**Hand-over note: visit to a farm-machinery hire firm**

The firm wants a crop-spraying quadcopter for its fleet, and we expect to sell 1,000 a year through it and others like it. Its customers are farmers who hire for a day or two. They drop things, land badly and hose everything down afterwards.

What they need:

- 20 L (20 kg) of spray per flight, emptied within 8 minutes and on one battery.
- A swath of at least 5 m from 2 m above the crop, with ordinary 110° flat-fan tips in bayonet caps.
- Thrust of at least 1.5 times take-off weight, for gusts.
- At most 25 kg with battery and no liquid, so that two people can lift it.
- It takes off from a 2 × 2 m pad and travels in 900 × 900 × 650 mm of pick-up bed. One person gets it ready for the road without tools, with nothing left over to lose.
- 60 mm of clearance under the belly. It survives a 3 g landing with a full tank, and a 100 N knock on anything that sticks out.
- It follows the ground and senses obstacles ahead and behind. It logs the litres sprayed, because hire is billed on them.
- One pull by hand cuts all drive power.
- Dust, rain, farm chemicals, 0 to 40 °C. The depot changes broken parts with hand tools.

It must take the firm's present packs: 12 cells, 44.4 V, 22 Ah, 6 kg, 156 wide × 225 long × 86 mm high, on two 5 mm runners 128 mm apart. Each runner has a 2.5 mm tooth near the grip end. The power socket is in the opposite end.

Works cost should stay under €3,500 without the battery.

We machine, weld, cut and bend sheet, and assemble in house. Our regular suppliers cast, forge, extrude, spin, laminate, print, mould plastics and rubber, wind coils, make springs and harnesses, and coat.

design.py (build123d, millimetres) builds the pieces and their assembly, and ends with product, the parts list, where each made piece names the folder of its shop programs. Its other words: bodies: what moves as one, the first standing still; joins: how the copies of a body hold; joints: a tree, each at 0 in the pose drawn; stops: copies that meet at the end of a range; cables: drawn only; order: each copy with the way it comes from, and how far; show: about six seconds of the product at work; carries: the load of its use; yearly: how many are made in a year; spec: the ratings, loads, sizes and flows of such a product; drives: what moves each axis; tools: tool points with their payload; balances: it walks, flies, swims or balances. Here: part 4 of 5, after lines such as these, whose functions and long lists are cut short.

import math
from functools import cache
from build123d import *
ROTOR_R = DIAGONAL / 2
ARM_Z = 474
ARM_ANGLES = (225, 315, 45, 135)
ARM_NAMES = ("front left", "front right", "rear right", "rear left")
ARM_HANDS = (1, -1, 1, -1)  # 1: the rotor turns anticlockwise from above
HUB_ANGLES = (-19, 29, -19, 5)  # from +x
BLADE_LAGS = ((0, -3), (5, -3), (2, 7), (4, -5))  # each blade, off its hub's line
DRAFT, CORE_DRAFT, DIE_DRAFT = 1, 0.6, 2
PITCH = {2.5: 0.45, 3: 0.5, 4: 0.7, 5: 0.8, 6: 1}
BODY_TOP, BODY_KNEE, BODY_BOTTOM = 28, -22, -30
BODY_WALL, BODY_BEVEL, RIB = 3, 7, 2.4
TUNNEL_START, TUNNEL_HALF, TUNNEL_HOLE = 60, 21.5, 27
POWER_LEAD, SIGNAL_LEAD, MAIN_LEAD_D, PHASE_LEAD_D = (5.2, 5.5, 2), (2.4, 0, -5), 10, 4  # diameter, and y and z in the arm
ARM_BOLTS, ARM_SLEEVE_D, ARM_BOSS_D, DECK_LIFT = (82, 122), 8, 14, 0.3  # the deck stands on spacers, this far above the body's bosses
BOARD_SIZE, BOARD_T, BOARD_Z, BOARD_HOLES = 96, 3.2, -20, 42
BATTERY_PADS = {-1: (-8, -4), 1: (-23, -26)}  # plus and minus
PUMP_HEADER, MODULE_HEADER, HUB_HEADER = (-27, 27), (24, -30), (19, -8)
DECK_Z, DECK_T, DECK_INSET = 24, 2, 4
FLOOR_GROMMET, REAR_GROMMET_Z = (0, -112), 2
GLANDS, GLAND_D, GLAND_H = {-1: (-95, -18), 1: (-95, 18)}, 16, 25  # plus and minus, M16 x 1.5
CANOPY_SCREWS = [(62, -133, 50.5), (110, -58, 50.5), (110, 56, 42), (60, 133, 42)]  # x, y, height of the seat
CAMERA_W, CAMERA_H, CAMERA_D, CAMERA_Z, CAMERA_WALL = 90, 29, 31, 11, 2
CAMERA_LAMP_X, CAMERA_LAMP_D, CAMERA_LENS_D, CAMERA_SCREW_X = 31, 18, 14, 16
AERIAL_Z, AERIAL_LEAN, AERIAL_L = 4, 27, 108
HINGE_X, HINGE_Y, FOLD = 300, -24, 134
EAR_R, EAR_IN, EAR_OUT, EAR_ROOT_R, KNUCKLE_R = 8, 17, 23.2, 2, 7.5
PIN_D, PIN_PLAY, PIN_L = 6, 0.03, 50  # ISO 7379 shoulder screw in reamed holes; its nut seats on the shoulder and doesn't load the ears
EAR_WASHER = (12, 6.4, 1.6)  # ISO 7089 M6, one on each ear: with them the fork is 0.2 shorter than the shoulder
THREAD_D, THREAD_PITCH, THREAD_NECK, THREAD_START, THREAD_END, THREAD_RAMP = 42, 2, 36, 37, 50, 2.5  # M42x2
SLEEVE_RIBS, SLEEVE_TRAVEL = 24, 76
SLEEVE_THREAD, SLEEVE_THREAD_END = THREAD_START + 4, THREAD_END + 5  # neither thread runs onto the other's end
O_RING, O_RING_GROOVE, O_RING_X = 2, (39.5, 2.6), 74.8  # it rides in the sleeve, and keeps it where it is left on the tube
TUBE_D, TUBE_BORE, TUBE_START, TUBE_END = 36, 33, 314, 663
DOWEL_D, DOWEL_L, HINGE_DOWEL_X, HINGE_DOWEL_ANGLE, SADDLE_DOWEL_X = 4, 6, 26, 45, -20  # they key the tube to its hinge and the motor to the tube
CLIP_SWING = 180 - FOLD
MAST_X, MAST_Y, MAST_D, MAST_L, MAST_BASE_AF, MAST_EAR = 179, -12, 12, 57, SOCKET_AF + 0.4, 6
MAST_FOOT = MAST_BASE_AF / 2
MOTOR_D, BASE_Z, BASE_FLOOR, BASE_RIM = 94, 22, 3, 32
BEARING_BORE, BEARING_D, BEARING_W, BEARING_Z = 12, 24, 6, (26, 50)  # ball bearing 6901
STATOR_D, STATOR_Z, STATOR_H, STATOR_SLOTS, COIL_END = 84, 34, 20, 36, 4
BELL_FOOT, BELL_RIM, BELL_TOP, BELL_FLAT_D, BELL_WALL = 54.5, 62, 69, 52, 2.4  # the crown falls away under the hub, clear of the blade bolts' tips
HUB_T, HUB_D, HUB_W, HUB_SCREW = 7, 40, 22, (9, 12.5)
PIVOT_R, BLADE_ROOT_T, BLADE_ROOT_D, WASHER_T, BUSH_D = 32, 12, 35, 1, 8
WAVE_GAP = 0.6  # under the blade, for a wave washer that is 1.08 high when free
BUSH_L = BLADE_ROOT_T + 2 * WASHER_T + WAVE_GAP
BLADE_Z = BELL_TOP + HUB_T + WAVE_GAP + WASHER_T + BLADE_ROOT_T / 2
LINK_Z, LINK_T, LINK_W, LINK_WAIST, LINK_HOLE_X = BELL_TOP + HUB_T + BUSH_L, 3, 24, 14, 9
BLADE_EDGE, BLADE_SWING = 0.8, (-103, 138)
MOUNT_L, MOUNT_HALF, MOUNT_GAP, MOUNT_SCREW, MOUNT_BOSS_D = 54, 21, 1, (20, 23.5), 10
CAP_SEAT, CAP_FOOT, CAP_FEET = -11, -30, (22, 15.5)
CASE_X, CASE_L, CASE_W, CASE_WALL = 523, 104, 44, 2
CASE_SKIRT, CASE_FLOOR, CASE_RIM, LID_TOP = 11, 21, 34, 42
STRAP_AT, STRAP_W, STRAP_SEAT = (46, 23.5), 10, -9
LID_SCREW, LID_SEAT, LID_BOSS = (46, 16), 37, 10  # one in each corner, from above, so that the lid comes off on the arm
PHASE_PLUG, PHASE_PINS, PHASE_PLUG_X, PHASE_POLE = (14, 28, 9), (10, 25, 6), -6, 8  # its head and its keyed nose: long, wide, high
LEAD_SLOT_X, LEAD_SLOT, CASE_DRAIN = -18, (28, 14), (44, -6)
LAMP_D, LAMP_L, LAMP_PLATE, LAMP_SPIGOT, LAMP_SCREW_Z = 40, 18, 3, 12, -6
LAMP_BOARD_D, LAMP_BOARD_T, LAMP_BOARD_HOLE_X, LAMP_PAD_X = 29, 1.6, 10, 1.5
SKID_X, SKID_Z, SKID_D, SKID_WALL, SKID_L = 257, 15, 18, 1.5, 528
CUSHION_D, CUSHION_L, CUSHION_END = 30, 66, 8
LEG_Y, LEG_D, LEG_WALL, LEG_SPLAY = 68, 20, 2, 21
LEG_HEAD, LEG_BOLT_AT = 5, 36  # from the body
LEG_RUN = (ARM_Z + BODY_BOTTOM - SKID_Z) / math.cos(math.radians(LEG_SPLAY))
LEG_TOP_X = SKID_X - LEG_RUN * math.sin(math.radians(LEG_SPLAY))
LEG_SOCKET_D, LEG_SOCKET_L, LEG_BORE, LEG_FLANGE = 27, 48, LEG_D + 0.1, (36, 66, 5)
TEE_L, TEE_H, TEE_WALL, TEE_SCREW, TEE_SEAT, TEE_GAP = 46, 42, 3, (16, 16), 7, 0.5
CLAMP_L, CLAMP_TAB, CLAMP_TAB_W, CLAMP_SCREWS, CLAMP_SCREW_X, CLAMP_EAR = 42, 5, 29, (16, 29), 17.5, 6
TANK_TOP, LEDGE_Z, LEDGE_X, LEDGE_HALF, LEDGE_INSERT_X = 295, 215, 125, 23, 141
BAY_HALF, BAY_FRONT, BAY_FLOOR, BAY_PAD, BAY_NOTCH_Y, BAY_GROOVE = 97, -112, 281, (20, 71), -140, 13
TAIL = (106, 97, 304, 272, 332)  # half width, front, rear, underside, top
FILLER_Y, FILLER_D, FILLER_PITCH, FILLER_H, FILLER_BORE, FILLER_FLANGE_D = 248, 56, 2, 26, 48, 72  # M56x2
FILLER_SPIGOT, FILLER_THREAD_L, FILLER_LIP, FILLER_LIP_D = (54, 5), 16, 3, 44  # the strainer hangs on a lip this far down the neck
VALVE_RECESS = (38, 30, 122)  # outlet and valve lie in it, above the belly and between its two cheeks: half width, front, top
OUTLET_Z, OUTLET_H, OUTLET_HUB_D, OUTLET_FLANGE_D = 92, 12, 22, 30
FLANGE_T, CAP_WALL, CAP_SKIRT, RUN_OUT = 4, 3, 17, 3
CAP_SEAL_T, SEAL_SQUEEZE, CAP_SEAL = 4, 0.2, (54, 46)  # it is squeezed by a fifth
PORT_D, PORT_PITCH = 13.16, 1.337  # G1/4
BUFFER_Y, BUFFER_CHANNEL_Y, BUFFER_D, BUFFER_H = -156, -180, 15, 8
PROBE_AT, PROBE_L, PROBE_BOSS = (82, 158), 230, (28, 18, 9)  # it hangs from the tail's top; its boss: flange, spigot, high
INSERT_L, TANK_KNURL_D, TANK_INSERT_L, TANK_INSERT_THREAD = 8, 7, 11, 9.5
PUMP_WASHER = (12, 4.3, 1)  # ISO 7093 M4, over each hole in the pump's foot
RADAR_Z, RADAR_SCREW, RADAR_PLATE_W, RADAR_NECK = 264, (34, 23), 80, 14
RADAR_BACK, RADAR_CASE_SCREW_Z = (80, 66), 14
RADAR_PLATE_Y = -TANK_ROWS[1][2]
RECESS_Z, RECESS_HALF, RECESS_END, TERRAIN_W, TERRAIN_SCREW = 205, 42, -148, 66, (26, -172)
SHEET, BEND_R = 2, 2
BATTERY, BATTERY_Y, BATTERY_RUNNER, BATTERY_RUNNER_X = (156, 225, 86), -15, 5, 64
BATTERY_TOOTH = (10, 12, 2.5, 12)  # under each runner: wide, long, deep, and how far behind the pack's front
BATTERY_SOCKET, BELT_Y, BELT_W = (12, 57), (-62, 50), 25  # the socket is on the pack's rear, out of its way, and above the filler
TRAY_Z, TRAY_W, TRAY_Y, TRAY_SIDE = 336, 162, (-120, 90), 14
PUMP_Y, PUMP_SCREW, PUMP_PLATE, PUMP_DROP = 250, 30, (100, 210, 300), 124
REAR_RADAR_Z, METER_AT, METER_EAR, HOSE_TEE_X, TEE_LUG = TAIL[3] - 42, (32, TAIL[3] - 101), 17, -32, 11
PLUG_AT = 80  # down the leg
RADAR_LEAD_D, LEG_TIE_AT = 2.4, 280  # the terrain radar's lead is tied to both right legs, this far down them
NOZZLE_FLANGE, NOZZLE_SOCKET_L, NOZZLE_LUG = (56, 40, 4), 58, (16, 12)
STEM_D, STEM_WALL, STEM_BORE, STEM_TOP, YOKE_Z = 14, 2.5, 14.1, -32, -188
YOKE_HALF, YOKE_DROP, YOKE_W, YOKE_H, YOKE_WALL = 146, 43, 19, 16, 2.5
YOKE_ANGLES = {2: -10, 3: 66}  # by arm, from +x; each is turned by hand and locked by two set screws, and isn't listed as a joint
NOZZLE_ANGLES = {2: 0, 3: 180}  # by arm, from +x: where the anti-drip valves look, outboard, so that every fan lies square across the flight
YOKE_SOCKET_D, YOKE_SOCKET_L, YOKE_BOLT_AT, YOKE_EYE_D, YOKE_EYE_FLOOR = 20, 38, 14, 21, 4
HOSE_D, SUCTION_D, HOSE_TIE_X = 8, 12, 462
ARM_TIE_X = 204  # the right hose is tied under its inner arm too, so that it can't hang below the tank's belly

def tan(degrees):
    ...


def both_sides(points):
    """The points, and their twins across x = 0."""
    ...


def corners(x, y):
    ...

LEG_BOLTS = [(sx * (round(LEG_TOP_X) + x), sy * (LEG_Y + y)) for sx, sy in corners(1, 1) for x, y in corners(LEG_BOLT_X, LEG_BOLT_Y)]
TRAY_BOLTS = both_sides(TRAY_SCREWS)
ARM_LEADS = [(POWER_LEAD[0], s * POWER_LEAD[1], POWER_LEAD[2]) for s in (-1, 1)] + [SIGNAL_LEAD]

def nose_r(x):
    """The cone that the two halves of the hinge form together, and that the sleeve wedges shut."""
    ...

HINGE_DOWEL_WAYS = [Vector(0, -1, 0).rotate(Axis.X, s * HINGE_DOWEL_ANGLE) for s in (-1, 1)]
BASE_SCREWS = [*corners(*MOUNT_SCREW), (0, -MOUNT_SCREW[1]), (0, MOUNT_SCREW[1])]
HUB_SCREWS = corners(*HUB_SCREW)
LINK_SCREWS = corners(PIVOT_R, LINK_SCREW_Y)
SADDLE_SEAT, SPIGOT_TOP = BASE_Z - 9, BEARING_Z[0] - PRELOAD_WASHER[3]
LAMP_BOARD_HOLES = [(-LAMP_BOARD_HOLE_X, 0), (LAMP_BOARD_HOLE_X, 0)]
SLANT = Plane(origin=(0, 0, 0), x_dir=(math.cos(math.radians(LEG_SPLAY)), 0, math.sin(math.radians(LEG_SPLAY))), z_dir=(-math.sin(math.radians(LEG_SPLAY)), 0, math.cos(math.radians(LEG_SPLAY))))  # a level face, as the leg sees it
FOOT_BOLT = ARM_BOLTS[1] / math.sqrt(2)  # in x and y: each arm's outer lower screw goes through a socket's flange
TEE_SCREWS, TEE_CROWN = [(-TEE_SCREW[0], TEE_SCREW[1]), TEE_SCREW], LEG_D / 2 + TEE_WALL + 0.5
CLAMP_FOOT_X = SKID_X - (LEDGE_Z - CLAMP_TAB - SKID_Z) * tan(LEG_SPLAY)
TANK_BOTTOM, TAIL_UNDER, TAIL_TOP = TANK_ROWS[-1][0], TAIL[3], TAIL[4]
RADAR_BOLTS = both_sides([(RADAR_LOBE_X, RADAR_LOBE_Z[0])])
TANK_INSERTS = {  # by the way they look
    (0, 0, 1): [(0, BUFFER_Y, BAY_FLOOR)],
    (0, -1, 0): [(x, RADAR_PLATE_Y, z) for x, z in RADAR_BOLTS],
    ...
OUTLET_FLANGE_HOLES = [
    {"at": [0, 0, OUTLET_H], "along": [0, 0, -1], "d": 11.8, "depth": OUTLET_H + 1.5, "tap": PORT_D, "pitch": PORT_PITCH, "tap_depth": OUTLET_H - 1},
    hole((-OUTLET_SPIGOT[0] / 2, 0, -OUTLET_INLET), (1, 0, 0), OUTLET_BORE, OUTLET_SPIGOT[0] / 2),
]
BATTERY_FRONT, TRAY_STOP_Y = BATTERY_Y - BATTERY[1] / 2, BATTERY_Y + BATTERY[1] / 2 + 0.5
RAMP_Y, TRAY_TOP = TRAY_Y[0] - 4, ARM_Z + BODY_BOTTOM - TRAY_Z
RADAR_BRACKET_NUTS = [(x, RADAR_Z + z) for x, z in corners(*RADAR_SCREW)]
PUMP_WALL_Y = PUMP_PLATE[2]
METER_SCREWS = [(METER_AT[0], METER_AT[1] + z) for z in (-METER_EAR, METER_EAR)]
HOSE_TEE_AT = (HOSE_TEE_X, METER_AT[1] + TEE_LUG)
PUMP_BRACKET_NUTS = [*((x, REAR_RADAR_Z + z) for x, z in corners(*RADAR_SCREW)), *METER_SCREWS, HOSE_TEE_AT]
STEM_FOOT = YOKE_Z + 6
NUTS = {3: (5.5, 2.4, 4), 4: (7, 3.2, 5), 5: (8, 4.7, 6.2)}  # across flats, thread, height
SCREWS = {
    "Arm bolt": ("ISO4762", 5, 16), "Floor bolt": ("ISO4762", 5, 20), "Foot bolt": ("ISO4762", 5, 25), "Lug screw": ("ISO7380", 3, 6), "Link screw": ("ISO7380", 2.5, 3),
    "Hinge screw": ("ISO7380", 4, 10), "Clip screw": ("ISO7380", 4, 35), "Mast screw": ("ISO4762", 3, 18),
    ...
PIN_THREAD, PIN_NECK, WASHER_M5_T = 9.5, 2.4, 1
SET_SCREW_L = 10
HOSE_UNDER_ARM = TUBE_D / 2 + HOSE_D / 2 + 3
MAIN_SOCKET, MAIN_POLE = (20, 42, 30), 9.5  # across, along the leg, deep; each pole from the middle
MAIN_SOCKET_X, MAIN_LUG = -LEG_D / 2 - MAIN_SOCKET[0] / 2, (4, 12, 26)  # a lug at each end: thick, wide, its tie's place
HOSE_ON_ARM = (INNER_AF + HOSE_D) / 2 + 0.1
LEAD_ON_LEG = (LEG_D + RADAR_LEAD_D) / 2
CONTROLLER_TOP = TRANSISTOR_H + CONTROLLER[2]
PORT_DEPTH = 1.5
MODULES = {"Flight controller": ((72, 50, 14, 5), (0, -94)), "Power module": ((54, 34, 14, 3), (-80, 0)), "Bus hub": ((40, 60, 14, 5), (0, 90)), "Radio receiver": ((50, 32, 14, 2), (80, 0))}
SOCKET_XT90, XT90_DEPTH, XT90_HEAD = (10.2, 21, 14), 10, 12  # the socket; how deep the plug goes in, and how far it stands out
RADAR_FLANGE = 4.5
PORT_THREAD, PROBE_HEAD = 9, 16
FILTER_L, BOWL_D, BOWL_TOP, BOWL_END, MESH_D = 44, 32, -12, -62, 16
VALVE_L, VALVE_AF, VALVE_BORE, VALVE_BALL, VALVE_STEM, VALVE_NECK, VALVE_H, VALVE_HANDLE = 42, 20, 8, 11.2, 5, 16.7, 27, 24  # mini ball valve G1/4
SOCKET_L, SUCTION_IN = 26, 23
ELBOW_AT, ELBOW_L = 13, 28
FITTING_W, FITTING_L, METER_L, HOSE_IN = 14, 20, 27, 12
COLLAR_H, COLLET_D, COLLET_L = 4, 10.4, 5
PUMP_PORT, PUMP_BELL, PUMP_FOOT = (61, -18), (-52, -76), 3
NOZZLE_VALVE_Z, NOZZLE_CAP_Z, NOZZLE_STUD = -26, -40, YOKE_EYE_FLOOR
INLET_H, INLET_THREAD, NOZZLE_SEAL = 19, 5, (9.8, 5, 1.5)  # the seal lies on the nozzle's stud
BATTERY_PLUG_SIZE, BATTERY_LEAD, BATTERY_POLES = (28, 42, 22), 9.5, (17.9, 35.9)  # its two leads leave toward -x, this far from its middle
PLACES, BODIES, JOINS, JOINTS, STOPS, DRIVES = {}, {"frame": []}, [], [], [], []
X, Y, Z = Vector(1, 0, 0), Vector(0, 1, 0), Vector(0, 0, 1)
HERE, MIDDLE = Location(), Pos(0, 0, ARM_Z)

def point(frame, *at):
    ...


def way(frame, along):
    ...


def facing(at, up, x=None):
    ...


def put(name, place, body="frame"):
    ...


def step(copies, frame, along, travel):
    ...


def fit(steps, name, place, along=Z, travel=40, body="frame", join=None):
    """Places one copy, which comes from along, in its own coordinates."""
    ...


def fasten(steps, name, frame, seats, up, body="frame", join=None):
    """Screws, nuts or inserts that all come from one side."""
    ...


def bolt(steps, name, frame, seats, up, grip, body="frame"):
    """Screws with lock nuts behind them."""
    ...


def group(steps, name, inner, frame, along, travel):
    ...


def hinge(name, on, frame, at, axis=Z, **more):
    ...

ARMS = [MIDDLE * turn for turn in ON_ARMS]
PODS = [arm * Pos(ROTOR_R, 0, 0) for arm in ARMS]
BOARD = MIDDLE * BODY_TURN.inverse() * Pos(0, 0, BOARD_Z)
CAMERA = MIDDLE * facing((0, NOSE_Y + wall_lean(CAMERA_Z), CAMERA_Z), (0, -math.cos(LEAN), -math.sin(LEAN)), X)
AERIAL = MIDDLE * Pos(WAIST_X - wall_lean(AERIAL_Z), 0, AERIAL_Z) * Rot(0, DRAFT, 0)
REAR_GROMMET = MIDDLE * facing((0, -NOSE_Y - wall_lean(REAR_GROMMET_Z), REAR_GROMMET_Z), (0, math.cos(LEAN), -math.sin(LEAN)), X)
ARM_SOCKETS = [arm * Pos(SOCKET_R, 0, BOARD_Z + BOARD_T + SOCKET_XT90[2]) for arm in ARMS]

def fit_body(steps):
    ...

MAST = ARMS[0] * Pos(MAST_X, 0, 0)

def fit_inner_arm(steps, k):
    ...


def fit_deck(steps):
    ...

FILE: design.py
def fit_motor(steps, k):
    pod, fold, rotor, motor, bell_steps = PODS[k], f"fold {ARM_NAMES[k]}", f"rotor {ARM_NAMES[k]}", [], []
    base = fit(motor, "Motor base", pod, body=fold)
    stator = [put(name, pod * Pos(0, 0, STATOR_Z), fold) for name in ("Stator core", "Stator winding")]
    motor.append(step(stator, pod, Z, 35))
    JOINS.append([stator[0], base, "glue"])
    hub = pod * Rot(0, 0, HUB_ANGLES[k] - ARM_ANGLES[k])
    lower, upper = ([put("Bearing outer ring", pod * Pos(0, 0, z), fold), put("Bearing inner ring", pod * Pos(0, 0, z), rotor)] for z in BEARING_Z)
    motor.append(step(upper, pod, -Z, 45))
    bell = fit(bell_steps, "Bell", hub, body=rotor)
    magnets = fit(bell_steps, "Magnet ring", hub, -Z, 25, rotor, (bell, "glue"))
    shaft = fit(bell_steps, "Rotor shaft", hub, Z, 55, rotor, (bell, "press"))
    group(motor, f"bell {ARM_NAMES[k]}", bell_steps, pod, Z, 50)  # balanced first with putty, which isn't drawn; a tube through the open bore backs the inner ring
    fit(motor, "Bearing spacer", pod * Pos(0, 0, BEARING_Z[0] + BEARING_W), -Z, 45, rotor)
    motor.append(step(lower, pod, -Z, 20))
    JOINS.extend([[upper[0], base, "press"], [upper[1], shaft, "press"], [lower[1], shaft, "press"]])
    fit(motor, "Circlip", hub * Pos(0, 0, BEARING_Z[0] - 1), -Z, 10, rotor, (shaft, "snap"))
    fit(motor, "Bearing washer", pod * Pos(0, 0, SPIGOT_TOP), -Z, 10, fold)
    seat = []
    saddle = fit(seat, "Saddle", pod, body=fold)
    fit(seat, "Dowel", pod * Pos(SADDLE_DOWEL_X, 0, BASE_Z - DOWEL_L), Z, 10, fold, (saddle, "press"))
    group(motor, f"saddle {ARM_NAMES[k]}", seat, pod, -Z, 15)
    fasten(motor, "Saddle screw", pod, [(*at, SADDLE_SEAT) for at in BASE_SCREWS if not at[0]], -Z, fold)
    group(steps, f"motor {ARM_NAMES[k]}", motor, pod, Z, 30)
    hinge(rotor, fold, pod, (0, 0, STATOR_Z))
    DRIVES.append({"joint": rotor, "by": [stator[0], magnets], "rated": 5.2, "peak": 7.6, "speed": 26400, "brake": False})


def fit_outer_arm(steps, k):
    arm, pod, name = ARMS[k], PODS[k], ARM_NAMES[k]
    fold, pin, case, outer, control, light = f"fold {name}", arm * Pos(HINGE_X, 0, 0), arm * Pos(CASE_X, 0, 0), [], [], []
    beam = fit(outer, "Outer arm", arm, body=fold)
    half = fit(outer, "Outer hinge", pin, -X, 70, fold, (beam, "glue"))
    for out in HINGE_DOWEL_WAYS:
        fit(outer, "Dowel", pin * facing(X * HINGE_DOWEL_X + out * (nose_r(HINGE_DOWEL_X) - DOWEL_L - 0.2), out), Z, 10, fold, (half, "press"))
    group(steps, f"outer arm {name}", outer, arm, X, 50)
    seat = EAR_OUT + 0.1  # the high side of an ear's drafted face
    head = seat + EAR_WASHER[2]
    foot = (0, HINGE_Y, head - PIN_L - WASHER_M5_T)
    fit(steps, "Ear washer", pin * Pos(0, HINGE_Y, seat), travel=12)
    fit(steps, "Hinge pin", pin * Pos(0, HINGE_Y, head), travel=65)
    fit(steps, "Ear washer", pin * Pos(0, HINGE_Y, head - PIN_L), -Z, 15)
    fit(steps, "Pin washer", pin * Pos(*foot), -Z, 12)
    fasten(steps, "Lock nut M5", pin, [foot], -Z)
    lock = []
    sleeve = fit(lock, "Lock sleeve", pin * facing((0, 0, 0), X, Y), body=f"sleeve {name}")
    lock.append({"put": [put("Sleeve ring", pin * facing((O_RING_X, 0, 0), X, Y), f"sleeve {name}")], "in_place": "opened"})
    group(steps, f"sleeve {name}", lock, arm, X, 380)
    # After five turns the sleeve is off its thread and slides the rest of its way; it stays on the tube
    JOINTS.append({"name": f"sleeve {name}", "type": "screw", "on": fold, "moves": f"sleeve {name}", "at": point(pin, 0, 0, 0), "axis": way(pin, X), "pitch": THREAD_PITCH, "range": [0, SLEEVE_TURN], "comes_out": True})
    hinge(fold, "frame", pin, (0, HINGE_Y, 0), -Z, range=[0, FOLD], after={**STOWED, f"sleeve {name}": SLEEVE_TURN, f"clip {name}": CLIP_SWING}, holds_by=[sleeve, f"Inner hinge-{k + 1}"])
    STOPS.extend([{"joint": fold, "at": 0, "between": [half, f"Inner hinge-{k + 1}"]}, {"joint": fold, "at": FOLD, "between": [half, f"Stowage clip-{k + 1}"]}])
    tray = fit(control, "Controller case", case, body=fold)
    board = fit(control, "Controller", case * Pos(0, 0, CASE_FLOOR + CASE_WALL), body=fold, join=(tray, "glue"))  # an adhesive that conducts heat and insulates
    fit(control, "Case seal", case * Pos(LEAD_SLOT_X, 0, 0), -Z, 20, fold, (tray, "glue"))
    group(steps, f"controller {name}", control, arm, Z, 30)
    for x in (-STRAP_AT[0], STRAP_AT[0]):
        fit(steps, "Case strap", case * Pos(x, 0, 0), -Z, 30, fold, (beam, "clamp"))
    fasten(steps, "Strap screw", case, [(*at, STRAP_SEAT) for at in corners(*STRAP_AT)], -Z, fold)
    fit_motor(steps, k)
    fit(steps, "Clamp cap", pod, -Z, 30, fold, (beam, "clamp"))
    fasten(steps, "Clamp screw", pod, [(*at, CAP_SEAT) for at in corners(*MOUNT_SCREW)], -Z, fold)
    fit(steps, "Phase plug", case * Pos(PHASE_PLUG_X, 0, CASE_FLOOR + CASE_WALL + CONTROLLER_TOP), travel=20, body=fold, join=(board, "press"))  # its sprung contacts hold it
    fit(steps, "Controller lid", case, travel=20, body=fold)
    fasten(steps, "Lid screw", case, [(*at, LID_SEAT) for at in corners(*LID_SCREW)], Z, fold)
    tip = arm * facing((TUBE_END, 0, 0), X, Z)
    holder = fit(light, "Lamp holder", tip, body=fold)
    fit(light, "Lamp board", tip * Pos(0, 0, LAMP_PLATE), body=fold)
    fasten(light, "Lamp board screw", tip, [(*at, LAMP_PLATE + LAMP_BOARD_T) for at in LAMP_BOARD_HOLES], Z, fold)
    fit(light, "Lamp lens", tip * Pos(0, 0, LAMP_PLATE), body=fold, join=(holder, "glue"))
    group(steps, f"lamp {name}", light, arm, X, 25)
    for s in (-1, 1):
        fasten(steps, "Lamp screw", tip, [(0, s * TUBE_D / 2, LAMP_SCREW_Z)], Y * s, fold)


def fit_propeller(steps, k):
    rotor, hub, stack = f"rotor {ARM_NAMES[k]}", PODS[k] * Rot(0, 0, HUB_ANGLES[k] - ARM_ANGLES[k]), BELL_TOP + HUB_T
    fit(steps, "Hub", hub * Pos(0, 0, BELL_TOP), body=rotor)
    fasten(steps, "Hub screw", hub, [(*at, stack) for at in HUB_SCREWS], Z, rotor)
    for side, lag in enumerate(BLADE_LAGS[k]):
        pivot, name = hub * Rot(0, 0, 180 * side) * Pos(PIVOT_R, 0, 0), f"blade {ARM_NAMES[k]} {side + 1}"
        fit(steps, "Blade bush", pivot * Pos(0, 0, stack), body=rotor)
        fit(steps, "Wave washer", pivot * Pos(0, 0, stack), body=rotor)
        washer = fit(steps, "Blade washer", pivot * Pos(0, 0, stack + WAVE_GAP), body=rotor)
        root, moulding = pivot * Pos(0, 0, BLADE_Z) * Rot(0, 0, lag), []
        plate = fit(moulding, "Root plate", root, body=name)
        liner = fit(moulding, "Blade liner", root, travel=BLADE_ROOT_T, body=name, join=(plate, "press"))
        blade = fit(moulding, "Blade CCW" if ARM_HANDS[k] > 0 else "Blade CW", root, body=name)  # in pairs matched by weight
        JOINS.extend([blade, insert, "overmould"] for insert in (plate, liner))
        group(steps, name, moulding, root, Z, 40)
        fit(steps, "Blade washer", pivot * Pos(0, 0, LINK_Z - WASHER_T), body=rotor)
        ends = sorted(ARM_HANDS[k] * end - lag for end in BLADE_SWING)
        hinge(name, rotor, pivot, (0, 0, BLADE_Z), range=ends, holds_by=[washer, liner])
    fit(steps, "Link plate", hub * Pos(0, 0, LINK_Z), body=rotor)
    fasten(steps, "Blade bolt", hub, [(x, 0, LINK_Z + LINK_T) for x in (-PIVOT_R, PIVOT_R)], Z, rotor)
    fasten(steps, "Link screw", hub, [(*at, LINK_Z + LINK_T) for at in LINK_SCREWS], Z, rotor)  # their tips stay clear of the blade, which must swing


SLEEVE_TURN = 360 * SLEEVE_TRAVEL // THREAD_PITCH
HUB_STOW, BLADE_STOW = 94, 88
STOWED = {}  # each hub across its arm, both blades along the arm toward the hinge
for k, name in enumerate(ARM_NAMES):
    STOWED[f"rotor {name}"] = (ARM_ANGLES[k] + HUB_STOW - HUB_ANGLES[k] + 180) % 360 - 180
    STOWED |= {f"blade {name} {side + 1}": turn - BLADE_LAGS[k][side] for side, turn in enumerate((BLADE_STOW, -BLADE_STOW))}

SPLAY = math.radians(LEG_SPLAY)
LEGS = [facing((sx * LEG_TOP_X, sy * LEG_Y, ARM_Z + BODY_BOTTOM), (sx * math.sin(SPLAY), 0, -math.cos(SPLAY)), (sx * math.cos(SPLAY), 0, math.sin(SPLAY))) for sx, sy in corners(1, 1)]
LEG_TIES = {k: LEGS[k] * Pos(0, 0, LEG_TIE_AT) for k in (2, 1)}  # rear and front
MAIN_PLUG = LEGS[0] * Pos(MAIN_SOCKET_X, 0, PLUG_AT) * facing((0, -MAIN_SOCKET[2] / 2, 0), -Y, X)


def fit_legs(steps):
    for leg in LEGS:
        fit(steps, "Leg socket", leg, SLANT.z_dir, 20)
    fasten(steps, "Socket screw", MIDDLE, [(*at, BODY_BOTTOM - LEG_FLANGE[2]) for at in LEG_BOLTS], -Z)
    fasten(steps, "Foot bolt", MIDDLE, [(*at, BODY_BOTTOM - LEG_FLANGE[2]) for at in corners(FOOT_BOLT, FOOT_BOLT)], -Z)
    across = LEG_SOCKET_D + 1 - 2 * (LEG_BOLT_AT + 4) * tan(CORE_DRAFT)
    for leg in LEGS:
        fit(steps, "Leg", leg * Pos(0, 0, LEG_HEAD), travel=55)
        bolt(steps, "Leg bolt", leg, [(-across / 2, 0, LEG_BOLT_AT)], -X, across)


TRAY = Pos(0, 0, TRAY_Z)
PACK = TRAY * Pos(0, BATTERY_Y, SHEET)
BATTERY_PLUG = PACK * facing((BATTERY_SOCKET[0], BATTERY[1] / 2, BATTERY_SOCKET[1]), Y, X)
FILLER = Pos(0, FILLER_Y, TAIL_TOP + FILLER_H)
OUTLET = facing((0, VALVE_RECESS[1], OUTLET_Z), Y, Z)
VALVE = OUTLET * facing((0, 0, OUTLET_H - PORT_THREAD + VALVE_L / 2), Y, Z)  # its handle lies to the side, where a finger reaches it from below
OUTLET_FITTING = VALVE * facing((VALVE_L / 2, 0, 0), X)
PROBE = Pos(*PROBE_AT, TAIL_TOP + PROBE_BOSS[2])
PUMP = Pos(0, PUMP_Y, TAIL_UNDER - SHEET)
FILTER = PUMP * facing((-PUMP_PORT[0], 0, PUMP_PORT[1]), Z, -X)
ELBOW = FILTER * facing((FILTER_L, 0, 0), X, -Z)
REAR_FACE = PUMP_WALL_Y + SHEET
METER = facing((METER_AT[0], REAR_FACE, METER_AT[1]), Y, X)
SUPPLY_TEE = facing((HOSE_TEE_X, REAR_FACE + FITTING_W / 2, METER_AT[1]), Y, X)


def fit_collet(steps, mouth, fitting, body="frame"):
    fit(steps, "Collet", mouth, travel=8, body=body, join=(fitting, "press"))  # it comes snapped into its fitting


def fit_hose_tee(steps, place, body="frame"):
    tee = fit(steps, "Hose tee", place, travel=20, body=body)
    for along in (X, -X, Y):
        fit_collet(steps, place * facing(along * FITTING_L, along), tee, body)


def fit_bracket(steps, name, nuts, back, along, travel):
    sheet = []
    bracket = fit(sheet, name, HERE)
    fasten(sheet, "Clinch nut", HERE, nuts, back, join=(bracket, "press"))
    group(steps, name.lower(), sheet, HERE, along, travel)


def fit_tray(steps):
    fit(steps, "Battery tray", TRAY, -Z, 200)
    fasten(steps, "Bracket screw", TRAY, [(*at, TRAY_TOP - SHEET) for at in TRAY_BOLTS], -Z)


def fit_tank(steps):
    dress = []
    tank = fit(dress, "Tank", HERE)
    for out, places in TANK_INSERTS.items():
        fasten(dress, "Tank insert", HERE, places, Vector(out), join=(tank, "press"))
    fit(dress, "Buffer", Pos(0, BUFFER_Y, BAY_FLOOR), travel=20)
    for name, place in (("Filler neck", Pos(0, FILLER_Y, TAIL_TOP)), ("Probe boss", Pos(*PROBE_AT, TAIL_TOP)), ("Outlet flange", OUTLET)):
        fit(dress, name, place, travel=25, join=(tank, "weld"))
    fit(dress, "Level probe", PROBE, travel=PROBE_L + 5)  # every G1/4 thread is sealed with PTFE tape, which isn't drawn
    dress.append(step([put("Outlet valve", VALVE), put("Valve handle", VALVE, "outlet valve")], VALVE, X, 15))
    hinge("outlet valve", "frame", VALVE, (0, 0, 0), -Z, range=[0, 90])  # it shuts the tank off; with the hose pulled from the pump's strainer, it drains it
    fit(dress, "Outlet fitting", OUTLET_FITTING, travel=12)
    fit_bracket(dress, "Radar bracket", [(x, RADAR_PLATE_Y, z) for x, z in RADAR_BRACKET_NUTS], Y, -Y, 70)
    fasten(dress, "Bracket screw", HERE, [(x, RADAR_PLATE_Y - SHEET, z) for x, z in RADAR_BOLTS], -Y)
    fit(dress, "Terrain radar", Pos(0, TERRAIN_SCREW[1], RECESS_Z - SHEET), -Y, 70)
    fasten(dress, "Unit screw", HERE, [(*at, RECESS_Z - SHEET - 3) for at in both_sides([TERRAIN_SCREW])], -Z)
    fit_bracket(dress, "Pump bracket", [(x, PUMP_WALL_Y, z) for x, z in PUMP_BRACKET_NUTS], -Y, -Z, 20)
    pump = [{"put": [put("Pump", PUMP), put("Pump rotor", PUMP, "pump")]}]
    pump.append(step([put("Outlet strainer", FILTER), put("Strainer bowl", FILTER * Pos(FILTER_L / 2, 0, 0))], FILTER, X, 15))
    fit(pump, "Outlet elbow", ELBOW, travel=12)
    group(dress, "pump", pump, HERE, -Z, 130)
    fasten(dress, "Pump washer", PUMP, [(*at, -PUMP_FOOT) for at in corners(PUMP_SCREW, PUMP_SCREW)], -Z)
    fasten(dress, "Unit screw", PUMP, [(*at, -PUMP_FOOT - PUMP_WASHER[2]) for at in corners(PUMP_SCREW, PUMP_SCREW)], -Z)
    fit_collet(dress, PUMP * facing((PUMP_PORT[0], 0, PUMP_PORT[1]), X), "Pump-1")
    hinge("pump", "frame", PUMP, (0, 0, PUMP_BELL[0]))
    DRIVES.append({"joint": "pump", "by": ["Pump-1", "Pump rotor-1"], "rated": 0.16, "peak": 0.3, "speed": 18000, "brake": False})
    for place in (facing((0, RADAR_PLATE_Y - SHEET, RADAR_Z), -Y, X), facing((0, REAR_FACE, REAR_RADAR_Z), Y, X)):
        fit(dress, "Radar", place, travel=20)
        fasten(dress, "Radar screw", place, [(*at, RADAR_FLANGE) for at in corners(*RADAR_SCREW)], Z)
    meter = fit(dress, "Flow meter", METER, travel=20)
    for along in (X, -X):
        fit_collet(dress, METER * facing(along * METER_L + Z * FITTING_W / 2, along), meter)
    fit_hose_tee(dress, SUPPLY_TEE)
    fasten(dress, "Fitting screw", HERE, [(x, REAR_FACE + FITTING_W, z) for x, z in (*METER_SCREWS, HOSE_TEE_AT)], Y)
    group(steps, "tank", dress, HERE, -Z, 400)


def fit_skids(steps):
    for k, leg in enumerate(LEGS):
        clamp = leg * Pos(0, 0, (LEG_TOP_X - CLAMP_FOOT_X) / -math.sin(SPLAY)) * Rot(0, 180, 0)
        fit(steps, "Tank clamp", clamp, -Z, 260, join=(f"Leg-{k + 1}", "clamp"))
        bolt(steps, "Pinch screw", clamp, [(-CLAMP_SCREW_X, CLAMP_EAR + 0.05, z) for z in CLAMP_SCREWS], Y, 2 * CLAMP_EAR + 0.1)
    fasten(steps, "Tank screw", HERE, [(*at, LEDGE_Z - CLAMP_TAB) for at in corners(LEDGE_INSERT_X, LEG_Y)], -Z)
    for s, legs in ((-1, (0, 3)), (1, (1, 2))):
        rail = facing((s * SKID_X, -SKID_L / 2, SKID_Z), Y, (math.cos(SPLAY), 0, s * math.sin(SPLAY)))
        skid = fit(steps, "Skid", rail, Y, 20)
        for k in legs:
            foot = LEGS[k] * Pos(0, 0, LEG_RUN)
            for place in (foot * facing((0, 0, 0), X, -Y), foot * facing((0, 0, 0), -X, Y)):
                fit(steps, "Tee half", place, travel=20, join=(f"Leg-{k + 1}", "clamp"))
            bolt(steps, "Leg bolt", place, [(0, 0, TEE_CROWN)], Z, 2 * TEE_CROWN)
            bolt(steps, "Tee screw", place, [(*at, TEE_SEAT) for at in TEE_SCREWS], Z, 2 * TEE_SEAT)
        for end in (-1, 1):
            fit(steps, "Cushion", facing((s * SKID_X, end * (SKID_L / 2 + CUSHION_END - CUSHION_L), SKID_Z), Y * end), travel=70, join=(skid, "press"))


YOKES = {k: PODS[k] * Pos(0, 0, YOKE_Z) * Rot(0, 0, angle - ARM_ANGLES[k]) for k, angle in YOKE_ANGLES.items()}
YOKE_TEE = facing((0, -YOKE_SOCKET_D / 2 - FITTING_W / 2 - 0.2, YOKE_BOLT_AT + TEE_LUG), -Y, X)
NOZZLES = [Pos(s * YOKE_HALF, 0, -YOKE_DROP) for s in (-1, 1)]

def fit_yoke(steps, k):
    fold, yoke, spray, flange = f"fold {ARM_NAMES[k]}", YOKES[k], [], PODS[k] * Pos(0, 0, CAP_FOOT)
    fit(steps, "Nozzle mount", flange, -Z, 20, fold)
    fasten(steps, "Mount screw", flange, [(*at, -NOZZLE_FLANGE[2]) for at in corners(*CAP_FEET)], -Z, fold)
    fit(spray, "Yoke", yoke, body=fold)
    fit(spray, "Nozzle stem", yoke * Pos(0, 0, STEM_FOOT - YOKE_Z), body=fold)
    fit_hose_tee(spray, yoke * YOKE_TEE, fold)
    bolt(spray, "Yoke bolt", yoke, [(0, -YOKE_SOCKET_D / 2 - FITTING_W - 0.2, YOKE_BOLT_AT)], -Y, YOKE_SOCKET_D + FITTING_W + 0.4, fold)
    for nozzle in NOZZLES:
        place = yoke * nozzle * Rot(0, 0, NOZZLE_ANGLES[k] - YOKE_ANGLES[k])
        spray.append(step([put("Nozzle body", place, fold), put("Nozzle cap", place, fold)], place, -Z, 35))
        top = place * Pos(0, 0, NOZZLE_STUD)
        fit(spray, "Nozzle seal", top * Pos(0, 0, INLET_THREAD), travel=15, body=fold)
        inlet = fit(spray, "Nozzle inlet", top, travel=15, body=fold)
        fit_collet(spray, top * Pos(0, 0, INLET_H), inlet, fold)
    group(steps, f"yoke {ARM_NAMES[k]}", spray, HERE, -Z, 65)
    for s in (-1, 1):
        fasten(steps, "Set screw", flange, [(0, s * (STEM_D / 2 + SET_SCREW_L), -NOZZLE_LUG[1])], Y * s, fold)
    tie = put("Hose tie", ARMS[k] * facing((HOSE_TIE_X, 0, 0), X, Z), fold)
    steps.append({"put": [tie], "in_place": "tied"})
    JOINS.append([tie, f"Outer arm-{k + 1}", "tie"])


def finish(steps):
    steps.append({"put": [put("Lead tie", REAR_GROMMET * Pos(0, 0, -BODY_WALL - 2) * Rot(180, 0, 0))], "in_place": "tied"})  # it takes a pull on the sensors' leads
    for k, place in LEG_TIES.items():
        tie = put("Leg tie", place)
        steps.append({"put": [tie], "in_place": "tied"})
        JOINS.append([tie, f"Leg-{k + 1}", "tie"])
    tie = put("Arm tie", ARMS[2] * facing((ARM_TIE_X, 0, 0), X, Z))
    steps.append({"put": [tie], "in_place": "tied"})
    JOINS.append([tie, "Inner arm-3", "tie"])
    fit(steps, "Canopy gasket", MIDDLE * Pos(0, 0, BODY_TOP), travel=30, join=("Body-1", "glue"))
    steps.append({"put": [put("Canopy", MIDDLE)], "path": [[0, 0, 25], [30, 30, 0], [0, 0, 70]]})  # round the satellite receiver
    fasten(steps, "Front canopy screw", MIDDLE, [at for at in both_sides(CANOPY_SCREWS) if at[1] < 0], Z)
    fasten(steps, "Rear canopy screw", MIDDLE, [at for at in both_sides(CANOPY_SCREWS) if at[1] > 0], Z)
    steps.append({"put": [put("Battery", PACK)], "path": [[0, 0, BATTERY_TOOTH[2] + 0.5], [0, -400, 0]]})
    for y in BELT_Y:
        strap = put("Battery strap", TRAY * facing((0, y, 0), -Y, X))
        steps.append({"put": [strap], "in_place": "tied"})
        JOINS.extend([[strap, "Battery-1", "tie"], [strap, "Battery tray-1", "tie"]])  # drawn tight through its buckle and shut by hook and loop
    fit(steps, "Strainer", FILLER * Pos(0, 0, -FILLER_LIP), travel=70, join=("Filler neck-1", "rests"))
    lid = []
    cap = fit(lid, "Filler cap", FILLER * Pos(0, 0, CAP_SEAL_T * (1 - SEAL_SQUEEZE)), body="filler cap")
    fit(lid, "Cap seal", FILLER, -Z, 25, "filler cap", (cap, "press"))
    fit(lid, "Breather", FILLER * Pos(0, 0, CAP_SEAL_T * (1 - SEAL_SQUEEZE) + CAP_WALL), Z, 20, "filler cap", (cap, "snap"))  # above the liquid, at the tank's highest place
    group(steps, "filler cap", lid, HERE, Z, 25)
    JOINTS.append({"name": "filler cap", "type": "screw", "on": "frame", "moves": "filler cap", "at": point(FILLER, 0, 0, 0), "axis": [0, 0, 1], "pitch": FILLER_PITCH, "range": [0, 2880], "comes_out": True})
    socket = fit(steps, "Main socket", MAIN_PLUG, travel=40)
    for s in (-1, 1):
        tie = put("Plug tie", LEGS[0] * Pos(0, 0, PLUG_AT + s * MAIN_LUG[2]))
        steps.append({"put": [tie], "in_place": "tied"})
        JOINS.extend([[tie, socket, "tie"], [tie, "Leg-1", "tie"]])
    for name, place in (("Battery plug", BATTERY_PLUG), ("Main plug", MAIN_PLUG)):
        fit(steps, name, place, travel=15, body=name.lower())
        JOINTS.append({"name": name.lower(), "type": "slide", "on": "frame", "moves": name.lower(), "at": point(place, 0, 0, 0), "axis": way(place, Z), "range": [0, 15], "loose": True})  # sprung contacts hold it until a hand pulls it


ORDER = []
fit_body(ORDER)
for k in range(4):
    fit_inner_arm(ORDER, k)
for k in range(4):
    fit_outer_arm(ORDER, k)
fit_deck(ORDER)
fit_legs(ORDER)
fit_tray(ORDER)
fit_tank(ORDER)
fit_skids(ORDER)
for k in YOKES:
    fit_yoke(ORDER, k)
for k in range(4):
    fit_propeller(ORDER, k)
finish(ORDER)


# ---- Cables and hoses
# 44.4 V rail: battery (12S, 22 Ah) - its plug - isolating plug - glands - power board, on two black-sleeved leads of 25 mm2; 150 A in a loaded hover, 360 A at full thrust.
#   Plugs, leads and board bear 400 A for 30 s, where the pack's own protection board cuts out. Pulling the isolating plug cuts every drive.
#   Each rotor: XT90 socket on the board - two 10 AWG leads through the arm - its controller (100 A) - keyed plug - three phase leads - stator.
#   With 20 L the weight lies 16 mm aft: a rear rotor lifts 107 N at 3060 rpm with 4.5 N m, of its rated 5.2, and a front one 100 N.
#   Full thrust is 180 N at 4000 rpm with 7.6 N m and 90 A; at 110 KV that takes 39.5 V, which the pack gives under this load.
#   Pump (5 A), 12 V converter (2 A) and power module (2 A) each have a fuse of their own on the board, so a fault in the spray system or a lamp
#   leaves the flight controller running. The pump has its driver built in.
# 12 V rail, 3 A: the converter on the power board - bus hub - camera, head lamps, rear radar, terrain radar and, through that, the front radar.
#   Each tip lamp takes 12 V, 60 mA from its arm's controller.
# 5 V rail, 3 A: power module - radio receiver and flight controller - satellite receiver, and through the hub the flow meter and the level probe.
# Signals: one CAN lead from the flight controller to each rotor's controller, and one to the hub, which also sets the pump's speed.
#   Each lead of a module, sensor, head lamp or the pump is a sheathed cable of several cores, drawn as one without its plugs
# The rotors have no brake or encoder: each controller senses its rotor from the phase currents.
# Liquid: tank outlet - ball valve - 12 mm hose - bowl strainer - pump - flow meter - tee - 8 mm hose along each rear arm - tee on the yoke - two nozzles; 3.2 L/min at 3 bar.
CABLES, RED, DARK, MILKY = [], "red rubber", "black rubber", "#e6e6e4 plastic"


def via(frame, *points, body="frame"):
    return [(body, (frame * Pos(*p)).position) for p in points]


def cable(d, finish, corners, bend=3.6, sweep=0):
    """Straight from corner to corner, with bends of so many diameters' radius, or wider ones that sweep that share of the straights."""
    runs = [b - a for (_, a), (_, b) in zip(corners, corners[1:])]
    ways = [run.normalized() for run in runs]
    stations = [(*corners[0], ways[0])]
    for k, ((body, at), before, after) in enumerate(zip(corners[1:], ways, ways[1:])):
        reach = max(bend * d * tan(before.get_angle(after) / 2), sweep * min(runs[k].length, runs[k + 1].length))
        if reach > 1 and (at - before * reach - stations[-1][1]).dot(before) > 1:
            stations.append((body, at - before * reach, before))
        stations.append((body, at + after * reach, after))
    if (corners[-1][1] - stations[-1][1]).dot(ways[-1]) < 1:
        stations.pop()
    stations.append((*corners[-1], ways[-1]))
    CABLES.append({"d": d, "finish": finish, "through": [[body, [round(v, 2) for v in at], [round(v, 4) for v in along]] for body, at, along in stations]})


PORT_Z, CONTROLLER_Z, SLOT_X = DECK_Z + DECK_T + 7, CASE_FLOOR + CASE_WALL, CASE_X + LEAD_SLOT_X


def off_board(at, plug_h, z):
    return via(BOARD, (*at, BOARD_T + plug_h), (*at, z - BOARD_Z))


def at_port(name, k, end, run):
    """From a module's k-th socket, counted from its middle, straight out by run; end: -1 at its front, 1 at its rear."""
    (l, w, _, ports), (x, y) = MODULES[name]
    return via(MIDDLE, *((x + k * (w - 8) / ports, y + end * (l / 2 + out), PORT_Z) for out in (-PORT_DEPTH, run)))


COIL_X, COIL_R, COIL_TURNS = (HINGE_X + 35, HINGE_X + 153), 13, 2  # the slack that a folded arm draws out of its tube
ARCH_R, ARCH_TOP = 44, 68  # each arm's power leads rise through the deck's window and arch over to the next socket, with slack to plug them in


def wire_arm(k):
    arm, fold, (sx, sy) = ARMS[k], f"fold {ARM_NAMES[k]}", corners(1, 1)[k]

    def through_hinge(y, z, end_x, end_y):
        inner, count = via(arm, (ARM_BOLTS[0], y, z), (ARM_BOLTS[1] + 15, y, z), (HINGE_X - 30, y, z)), 6 * COIL_TURNS
        spoke = Vector(0, y, z).normalized() * COIL_R
        coil = [spoke.rotate(Axis.X, 60 * n) + X * (COIL_X[0] + (COIL_X[1] - COIL_X[0]) * n / count) for n in range(count + 1)]
        return inner + via(arm, (HINGE_X + 10, y, z), *coil, (end_x - 21, end_y, z), (end_x, end_y, z), (end_x, end_y, CONTROLLER_Z), body=fold)

    for (d, y, z), finish in zip(ARM_LEADS, (DARK, RED)):
        plug = via(ARM_SOCKETS[(k + 1) % 4], (0, -y, XT90_HEAD), (0, -y, XT90_HEAD + 26))
        cable(d, finish, plug + via(arm, (ARCH_R, y, ARCH_TOP), (ARCH_R, y, z)) + through_hinge(y, z, SLOT_X - 2, math.copysign(3.5, y)), 3.05)
    d, y, z = SIGNAL_LEAD
    down = at_port("Flight controller", 2 * sx, 1, 17) if sy < 0 else at_port("Flight controller", sx, 1, 84)
    cable(d, DARK, down + via(arm, (TUNNEL_START - 11, 22 * sx * sy, z), (TUNNEL_START - 11, y, z)) + through_hinge(y, z, SLOT_X + 4, 0), 3.2)
    head, high = CASE_X + PHASE_PLUG_X + PHASE_PLUG[0] / 2, CONTROLLER_Z + CONTROLLER_TOP + PHASE_PLUG[2] / 2
    for s in (-1, 0, 1):
        y, pole = s * (PHASE_LEAD_D + 0.2), s * PHASE_POLE
        slack = via(arm, (head, pole, high), (head + 5, pole, high), (head + 18, pole + 5, high + 1), (CASE_X + 36, y, high - 1), body=fold)
        cable(PHASE_LEAD_D, DARK, slack + via(arm, (CASE_X + 51, y, 28.7), (ROTOR_R - 42, y, 28.7), (ROTOR_R - 36, y, STATOR_Z - COIL_END + 0.5), body=fold), 3.2)
    for s, finish in ((-1, RED), (1, DARK)):
        x, z = SLOT_X + 10 + s * LAMP_PAD_X, s * LAMP_PAD_X
        cable(1.6, finish, via(arm, (x, 0, CONTROLLER_Z), (x, 0, z), (TUBE_END + LAMP_PLATE, 0, z), body=fold))


def wire_supply():
    w, _, h = BATTERY_PLUG_SIZE

    def to_board(s):
        top = BOARD_Z + BOARD_T + 3 * MAIN_LEAD_D + 1
        return via(MIDDLE, (*GLANDS[s], top)) + off_board(BATTERY_PADS[s], 0, top)[::-1]

    def terminal(s):
        return via(MAIN_PLUG, (0, s * MAIN_POLE, -MAIN_SOCKET[2]))

    def from_plug(s):
        """Sideways out of the plug, before the slack bow round the pack's rear corner."""
        return via(BATTERY_PLUG, *((x, s * BATTERY_LEAD, h / 2) for x in (-w / 2, -w / 2 - 15)), body="battery plug")

    (upper,), (lower,) = sorted((terminal(s) for s in (-1, 1)), key=lambda end: -end[0][1].Z)
    bow, under_gland = TRAY_STOP_Y + 36, ARM_Z + BODY_BOTTOM - GLAND_H - 3.3 * MAIN_LEAD_D
    cable(MAIN_LEAD_D, DARK, from_plug(1) + via(HERE, (lower[1].X, bow, lower[1].Z)) + [lower], 3.3)
    cable(MAIN_LEAD_D, DARK, [upper, *via(HERE, (upper[1].X, GLANDS[-1][1], upper[1].Z), (*GLANDS[-1], 415))] + to_board(-1), 3.02)
    cable(MAIN_LEAD_D, DARK, from_plug(-1) + via(HERE, (GLANDS[1][0], bow, under_gland), (*GLANDS[1], under_gland)) + to_board(1), 3.02)
    cable(3, RED, off_board(MODULE_HEADER, 8, 44) + via(MIDDLE, (-45, -44, 44)) + at_port("Power module", 1, -1, 17)[::-1], 3.1)
    cable(2.4, RED, off_board(HUB_HEADER, 7, 12) + via(MIDDLE, (14, 8, 12), (14, 38, PORT_Z)) + at_port("Bus hub", 2, -1, 11)[::-1])
    cable(3, DARK, at_port("Power module", 0, -1, 33) + via(MIDDLE, (-38, -104, PORT_Z), (-38, -143, PORT_Z)) + at_port("Flight controller", -2, -1, 13)[::-1], 3.1)


def wire_sensors():
    side = TAIL[0] + 6

    def to_hub(lane, riser, k):
        socket = at_port("Bus hub", k, -1, 11)[::-1]
        return via(MIDDLE, (lane, -100, 21), (lane, -30, 21), (riser, 14, 21), (riser, 40, PORT_Z + 4 * abs(k) - 4)) + socket

    def from_tail(k, z, lane):
        return at_port("Bus hub", k, 1, 14) + via(MIDDLE, (k * 2.4, 130, z), (k * 2.4, 185, z)) + via(HERE, (side, lane, 448), (side, lane, TAIL_UNDER - 16))

    cable(2.4, DARK, at_port("Flight controller", 0, 1, 0)[:1] + at_port("Bus hub", 0, -1, 0)[:1])
    cable(2.4, DARK, via(CAMERA, (0, 0, CAMERA_D - CAMERA_WALL - 16), (0, 0, -25)) + to_hub(0, -2.5, -1))
    video = via(CAMERA, (0, -2.4, CAMERA_D - CAMERA_WALL - 16), (0, -2.4, -14)) + via(MIDDLE, (14, -138, 9), (14, -143, PORT_Z + 9), (86, -70, PORT_Z))
    cable(1.8, DARK, video + at_port("Radio receiver", 0.5, -1, 14)[::-1], 3.1)
    for s, lane, port in ((-1, -8, -2), (1, 5, 1)):
        lamp = via(CAMERA, (s * CAMERA_LAMP_X, 0, CAMERA_D - CAMERA_WALL - 12), (s * CAMERA_LAMP_X, 3, 10), (s * 20, 7, 7), (s * 10, 5, 8), (s * 2.4, 1.5, 7), (s * 2.4, 1.5, -15))
        cable(1.4, DARK, lamp + to_hub(lane, s * 5, port), 3.1)
    loop = via(MAST, (12, MAST_Y + 4, MAST_FOOT + MAST_L), (12, MAST_Y + 4, 42), (44, 32, 24), (48, 28, -34), (67, 10, -54), (85, 0, -30), (19, -4, -28), (-19, 0, -42))
    rise = via(MIDDLE, (-70, FLOOR_GROMMET[1], BODY_BOTTOM - 7), (-5, FLOOR_GROMMET[1], BODY_BOTTOM - 7), (4, FLOOR_GROMMET[1], -21), (-8.4, FLOOR_GROMMET[1] - 6, 2), (-8.4, -146, 8))
    cable(2.4, DARK, loop + rise + at_port("Flight controller", -1, -1, 16)[::-1], 3.1)
    cable(2.4, DARK, at_port("Flight controller", 2, -1, 13) + via(MIDDLE, (38, -143, PORT_Z), (38, -104, PORT_Z)) + at_port("Radio receiver", -0.5, -1, 40)[::-1])
    cable(2.4, RED, at_port("Power module", 0, 1, 22) + via(MIDDLE, (-40, 60, 42), (40, 60, 42)) + at_port("Radio receiver", 0.5, 1, 24)[::-1])
    cable(1.8, DARK, at_port("Radio receiver", -0.5, 1, 9) + via(MIDDLE, (45, 34, PORT_Z), (45, 4, PORT_Z), (45, 4, 10), (70, 0, AERIAL_Z)) + via(AERIAL, (-10, 0, 0)))
    front = RADAR_PLATE_Y - SHEET
    cable(2.4, DARK, via(HERE, (0, front - 2, RADAR_Z - 33), (0, front - 2, RECESS_Z - 5), (0, front + 2, RECESS_Z - 9)), 3.1)
    legs = [corner for tie in LEG_TIES.values() for corner in via(tie, (-LEAD_ON_LEG, 0, -16), (-LEAD_ON_LEG, 0, 16))]
    belly = via(HERE, (140, -96, 122), (100, -118, 112), (10, -155, 134), (0, -168, 170), (0, -168, RECESS_Z - SHEET - 17))
    cable(RADAR_LEAD_D, DARK, from_tail(2, 1, 192) + via(HERE, (side, 194, 205), (164, 150, 178), (168, 100, 184)) + legs + belly)
    cable(2.4, DARK, from_tail(-2, 1, 217) + via(HERE, (side, 280, REAR_RADAR_Z + 10), (70, REAR_FACE + 2, REAR_RADAR_Z), (RADAR_BACK[0] / 2, REAR_FACE + 2, REAR_RADAR_Z)))
    cable(2.4, DARK, from_tail(-1, 6, 213) + via(HERE, (side, REAR_FACE + 18, METER_AT[1] + 24), (70, REAR_FACE + 18, METER_AT[1] + 6), (METER_AT[0] + 11, REAR_FACE + 18, METER_AT[1] + 6)))
    cable(2.4, DARK, from_tail(1, 4, 197)[:-3] + via(MIDDLE, (2.4, 176, 4), (PROBE_AT[0], 176, -24)) + via(PROBE, (0, 0, PROBE_HEAD + 40), (0, 0, PROBE_HEAD)))
    cable(2.4, DARK, from_tail(0, 7.5, 202) + via(PUMP, (side, 202 - PUMP_Y, -37), (60, -8, -39), (23.6, -8, -39)))
    to_pump = via(HERE, (side, 208, 448)) + via(PUMP, (side, 208 - PUMP_Y, -43), (60, 0, -43), (25, 0, -43))
    cable(4, DARK, off_board(PUMP_HEADER, 8, 10) + via(MIDDLE, (0, 70, 10), (0, 130, -2.5), (0, 185, -2.5)) + to_pump, 3.2)


def lay_hoses():
    mouth, port_z, (meter_x, line_z), line_y = FITTING_L + COLLAR_H, TAIL_UNDER - SHEET + PUMP_PORT[1], METER_AT, REAR_FACE + FITTING_W / 2
    suction = via(OUTLET_FITTING, (0, 0, SOCKET_L - SUCTION_IN), (0, 0, 135)) + via(ELBOW, (115, 0, ELBOW_AT), (ELBOW_L - 14, 0, ELBOW_AT))
    cable(SUCTION_D, MILKY, suction, 3.3)
    cable(HOSE_D, MILKY, via(HERE, (PUMP_PORT[0] - HOSE_IN, PUMP_Y, port_z), (92, PUMP_Y, port_z), (92, line_y, line_z), (meter_x + METER_L - HOSE_IN, line_y, line_z)), 3.3)
    cable(HOSE_D, MILKY, via(HERE, (meter_x - METER_L + HOSE_IN, line_y, line_z), (HOSE_TEE_X + FITTING_L - HOSE_IN, line_y, line_z)))
    under_arm = via(ARMS[2], (ARM_TIE_X - 55, 0, -HOSE_ON_ARM), (ARM_TIE_X + 10, 0, -HOSE_ON_ARM), (HINGE_X - 45, 0, -40))
    rises = {
        2: via(SUPPLY_TEE, (0, FITTING_L - HOSE_IN, 0), (0, 58, 0)) + via(HERE, (126, 290, 115), (126, 200, 205), (126, 192, 330)) + under_arm,
        3: via(SUPPLY_TEE, (HOSE_IN - FITTING_L, 0, 0), (-88, 0, 0)) + via(HERE, (-120, 235, 400), (-215, 250, 403), (-280, 258, 404)),
    }
    for k, rise in rises.items():
        fold, tee = f"fold {ARM_NAMES[k]}", YOKES[k] * YOKE_TEE
        tie = via(ARMS[k], (HOSE_TIE_X - 38, 0, -HOSE_UNDER_ARM), (HOSE_TIE_X + 36, 0, -HOSE_UNDER_ARM), body=fold)
        cable(HOSE_D, MILKY, rise + tie + via(tee, (0, mouth + 40, 0), (0, FITTING_L - HOSE_IN, 0), body=fold), 4, 0.42)
        for s, nozzle in zip((-1, 1), NOZZLES):
            top = NOZZLE_STUD + INLET_H
            cable(HOSE_D, MILKY, via(tee, (s * (FITTING_L - HOSE_IN), 0, 0), (s * 45, 0, 0), body=fold) + via(YOKES[k] * nozzle, (0, 0, top + 27), (0, 0, top - HOSE_IN), body=fold), 3.2)


for k in range(4):
    wire_arm(k)
wire_supply()
wire_sensors()
lay_hoses()

# ---- The pieces
NYLON, AL, DIE, BLACK, BLACK_AL = "PA6-GF30", "aluminium 6061-T6", "aluminium A380", "#1c1c20 plastic", "#1e1e22 anodised aluminium"


def thread(male, d, pitch, start, end):
    return {"male": male, "d": d, "pitch": pitch, "from": list(start), "to": list(end)}


def port(male, start, end):
    return thread(male, PORT_D, PORT_PITCH, start, end)


def tapped(holes):
    return [thread(False, h["tap"], h.get("pitch") or PITCH[h["tap"]], h["at"], Vector(h["at"]) + Vector(h["along"]) * h["tap_depth"]) for h in holes if "tap" in h]


THREADS = {
    "Outer hinge": [thread(True, THREAD_D, THREAD_PITCH, (THREAD_START, 0, 0), (THREAD_END, 0, 0))],
    "Lock sleeve": [thread(False, THREAD_D, THREAD_PITCH, (0, 0, SLEEVE_THREAD), (0, 0, SLEEVE_THREAD_END))],
    "Filler neck": [thread(True, FILLER_D, FILLER_PITCH, (0, 0, FILLER_H), (0, 0, FILLER_H - FILLER_THREAD_L))],
    "Filler cap": [thread(False, FILLER_D, FILLER_PITCH, (0, 0, -CAP_SKIRT), (0, 0, -RUN_OUT))],
    "Outlet flange": tapped(OUTLET_FLANGE_HOLES),
}


def made(name, material, finish):
    return {name: {"folder": name.lower().replace(" ", "_"), "material": material, "finish": finish, **({"threads": THREADS[name]} if name in THREADS else {})}}


def unit(bought, material, finish, grams, **more):
    return {"bought": bought, "material": material, "finish": finish, "grams": grams, **more}


MOTOR = "brushless outrunner motor set 8420, 110 KV, 48 V, 60 A, 90 A peak: wound stator and magnet ring"
PUMP_UNIT = "brushless motor 48 V 60 W with its driver and diaphragm pump head, 5 L/min, 0.35 MPa, inlet G1/4, push-in outlet 8 mm, IP67"
VALVE_UNIT = "mini ball valve G1/4, male to female, T handle, 15 bar"
FILTER_UNIT = "in-line suction strainer G1/4, male to female, 50 mesh stainless gauze, screw-off bowl"
LAMP_UNIT = "LED spot lamp module 12 V 3 W, 18 mm, IP67"
NOZZLE_UNIT = "anti-drip nozzle body with bayonet cap, 50-mesh tip strainer and flat-fan tip 110-02"
MAIN_RATING = "12 mm contacts, 60 V, 300 A, 400 A for 30 s"
MAIN_UNIT = f"anti-spark isolating plug and socket, {MAIN_RATING}"
BRASS = ("Radar screw", "Lug screw")
BRIGHT = ("Hinge screw", "Clip screw", "Mast screw", "Hub screw", "Blade bolt", "Link screw", "Front canopy screw", "Rear canopy screw", "Leg bolt", "Pinch screw", "Lamp screw")
NUTTED = ("Clip screw", "Mast screw", "Leg bolt", "Tee screw", "Pinch screw", "Yoke bolt")


def screw_name(name):
    kind, d, length = SCREWS[name]
    if kind == "TAPPING":
        return f"{kind} {d}x{length} A2"
    return f"{kind} M{d}x{length} {'brass' if name in BRASS else 'A2'}" + ("" if name in NUTTED else " with locking patch") + (" and sealing ring" if "canopy" in name else "")


PIECES = {
    **made("Body", NYLON, BLACK),
    **made("Deck", "aluminium 5052-H32", BLACK_AL),
    **made("Canopy gasket", "rubber EPDM", "black rubber"),
    **made("Canopy", "ABS", "#0aa6c8 paint"),
    **made("Camera housing", DIE, "black paint"),
    **made("Power board", "FR4", BLACK),
    **made("Arm bung", "rubber EPDM", "black rubber"),
    **made("Inner arm", "aluminium 6063-T6", BLACK_AL),
    **made("Root collar", NYLON, BLACK),
    **made("Inner hinge", DIE, "#222327 paint"),
    **made("Outer hinge", DIE, "#222327 paint"),
    **made("Lock sleeve", "PA6-GF30", "#2c2d31 plastic"),
    **made("Clip base", DIE, "black paint"),
    **made("Stowage clip", "TPU", BLACK),
    **made("Mast base", NYLON, BLACK),
    **made("Mast", AL, BLACK_AL),
    **made("Motor base", DIE, "black paint"),
    **made("Bell", DIE, "#2a2c31 paint"),
    **made("Rotor shaft", "stainless steel 303", "stainless steel"),
    **made("Bearing spacer", AL, "aluminium"),
    **made("Saddle", DIE, "black paint"),
    **made("Clamp cap", DIE, "black paint"),
    **made("Controller case", DIE, "black paint"),
    **made("Case seal", "rubber EPDM", "black rubber"),
    **made("Controller lid", NYLON, BLACK),
    **made("Case strap", NYLON, BLACK),
    **made("Lamp holder", "PC-ABS", BLACK),
    **made("Lamp board", "FR4", "white plastic"),
    **made("Lamp lens", "PC", "clear"),
    **made("Hub", AL, BLACK_AL),
    **made("Link plate", AL, BLACK_AL),
    **made("Blade CCW", "PA6-GF30", "#4c4e54 plastic"),
    **made("Blade CW", "PA6-GF30", "#4c4e54 plastic"),
    **made("Root plate", "stainless steel 304", "stainless steel"),
    **made("Blade liner", "brass C360", "brass"),
    **made("Leg socket", DIE, "black paint"),
    **made("Leg", AL, BLACK_AL),
    **made("Tank clamp", DIE, "black paint"),
    **made("Tee half", NYLON, BLACK),
    **made("Skid", AL, BLACK_AL),
    **made("Cushion", "foam", "#38383c rubber"),
    **made("Tank", "HDPE", "#f0f0f2 plastic"),
    **made("Filler neck", "HDPE", "#f0f0f2 plastic"),
    **made("Filler cap", NYLON, BLACK),
    **made("Outlet flange", "HDPE", "#f0f0f2 plastic"),
    **made("Radar bracket", "aluminium 5052-H32", BLACK_AL),
    **made("Pump bracket", "aluminium 5052-H32", BLACK_AL),
    **made("Battery tray", "aluminium 5052-H32", "#d6d8dc anodised aluminium"),
    **made("Nozzle mount", DIE, "black paint"),
    **made("Nozzle stem", AL, BLACK_AL),
    **made("Yoke", NYLON, BLACK),
    **{name: {"bought": screw_name(name), "finish": "brass" if name in BRASS else "stainless steel" if name in BRIGHT else "blackened steel"} for name in SCREWS},
    **{f"Lock nut M{d}": {"bought": f"ISO10511 M{d}", "finish": "stainless steel"} for d in NUTS},
    "Insert M4": {"bought": f"INSERT M4x{INSERT_L}"},
    "Hinge pin": unit(f"shoulder screw ISO 7379 {PIN_D} x {PIN_L}, M5, ground h8, stainless", "stainless steel 304", "stainless steel", 14, threads=[thread(True, 5, PITCH[5], (0, 0, -PIN_L - PIN_NECK), (0, 0, -PIN_L - PIN_THREAD))]),
    "Pin washer": {"bought": "ISO7089 M5", "finish": "stainless steel"},
    "Ear washer": {"bought": "ISO7089 M6 brass", "finish": "brass"},
    "Floor washer": unit("large washer ISO 7093 M5, 5.3 x 15 x 1, A2", "stainless steel 304", "stainless steel", 1.2),
    "Pump washer": unit("large washer ISO 7093 M4, 4.3 x 12 x 1, A2", "stainless steel 304", "stainless steel", 0.8),
    "Dowel": {"bought": f"ISO2338 {DOWEL_D}x{DOWEL_L}", "finish": "stainless steel"},
    "Set screw": {"bought": f"ISO4026 M4x{SET_SCREW_L} with locking patch", "finish": "blackened steel"},
    "Clinch nut": {"bought": "CLINCH M3"},
    "Bearing outer ring": {"bought": "BEARING 6901"},
    "Bearing inner ring": {"bought": "BEARING 6901"},
    "Circlip": unit("shaft circlip DIN 471 12 x 1, groove 11.5 x 1.1", "spring steel", "blackened steel", 0.5, flexible=True),
    "Blade bush": unit(f"precision spacer sleeve {BUSH_D} x 6.1 x {BUSH_L:g}", "stainless steel 304", "stainless steel", 2.4),
    "Blade washer": unit("plastic washer M8, 8.4 x 16 x 1, thin, nylon", "pa66", BLACK, 0.17),
    "Wave washer": unit("wave spring washer 8 x 14 x 0.15, for 8 mm shaft, 25 N", "spring steel", "bright steel", 0.12, flexible=True),
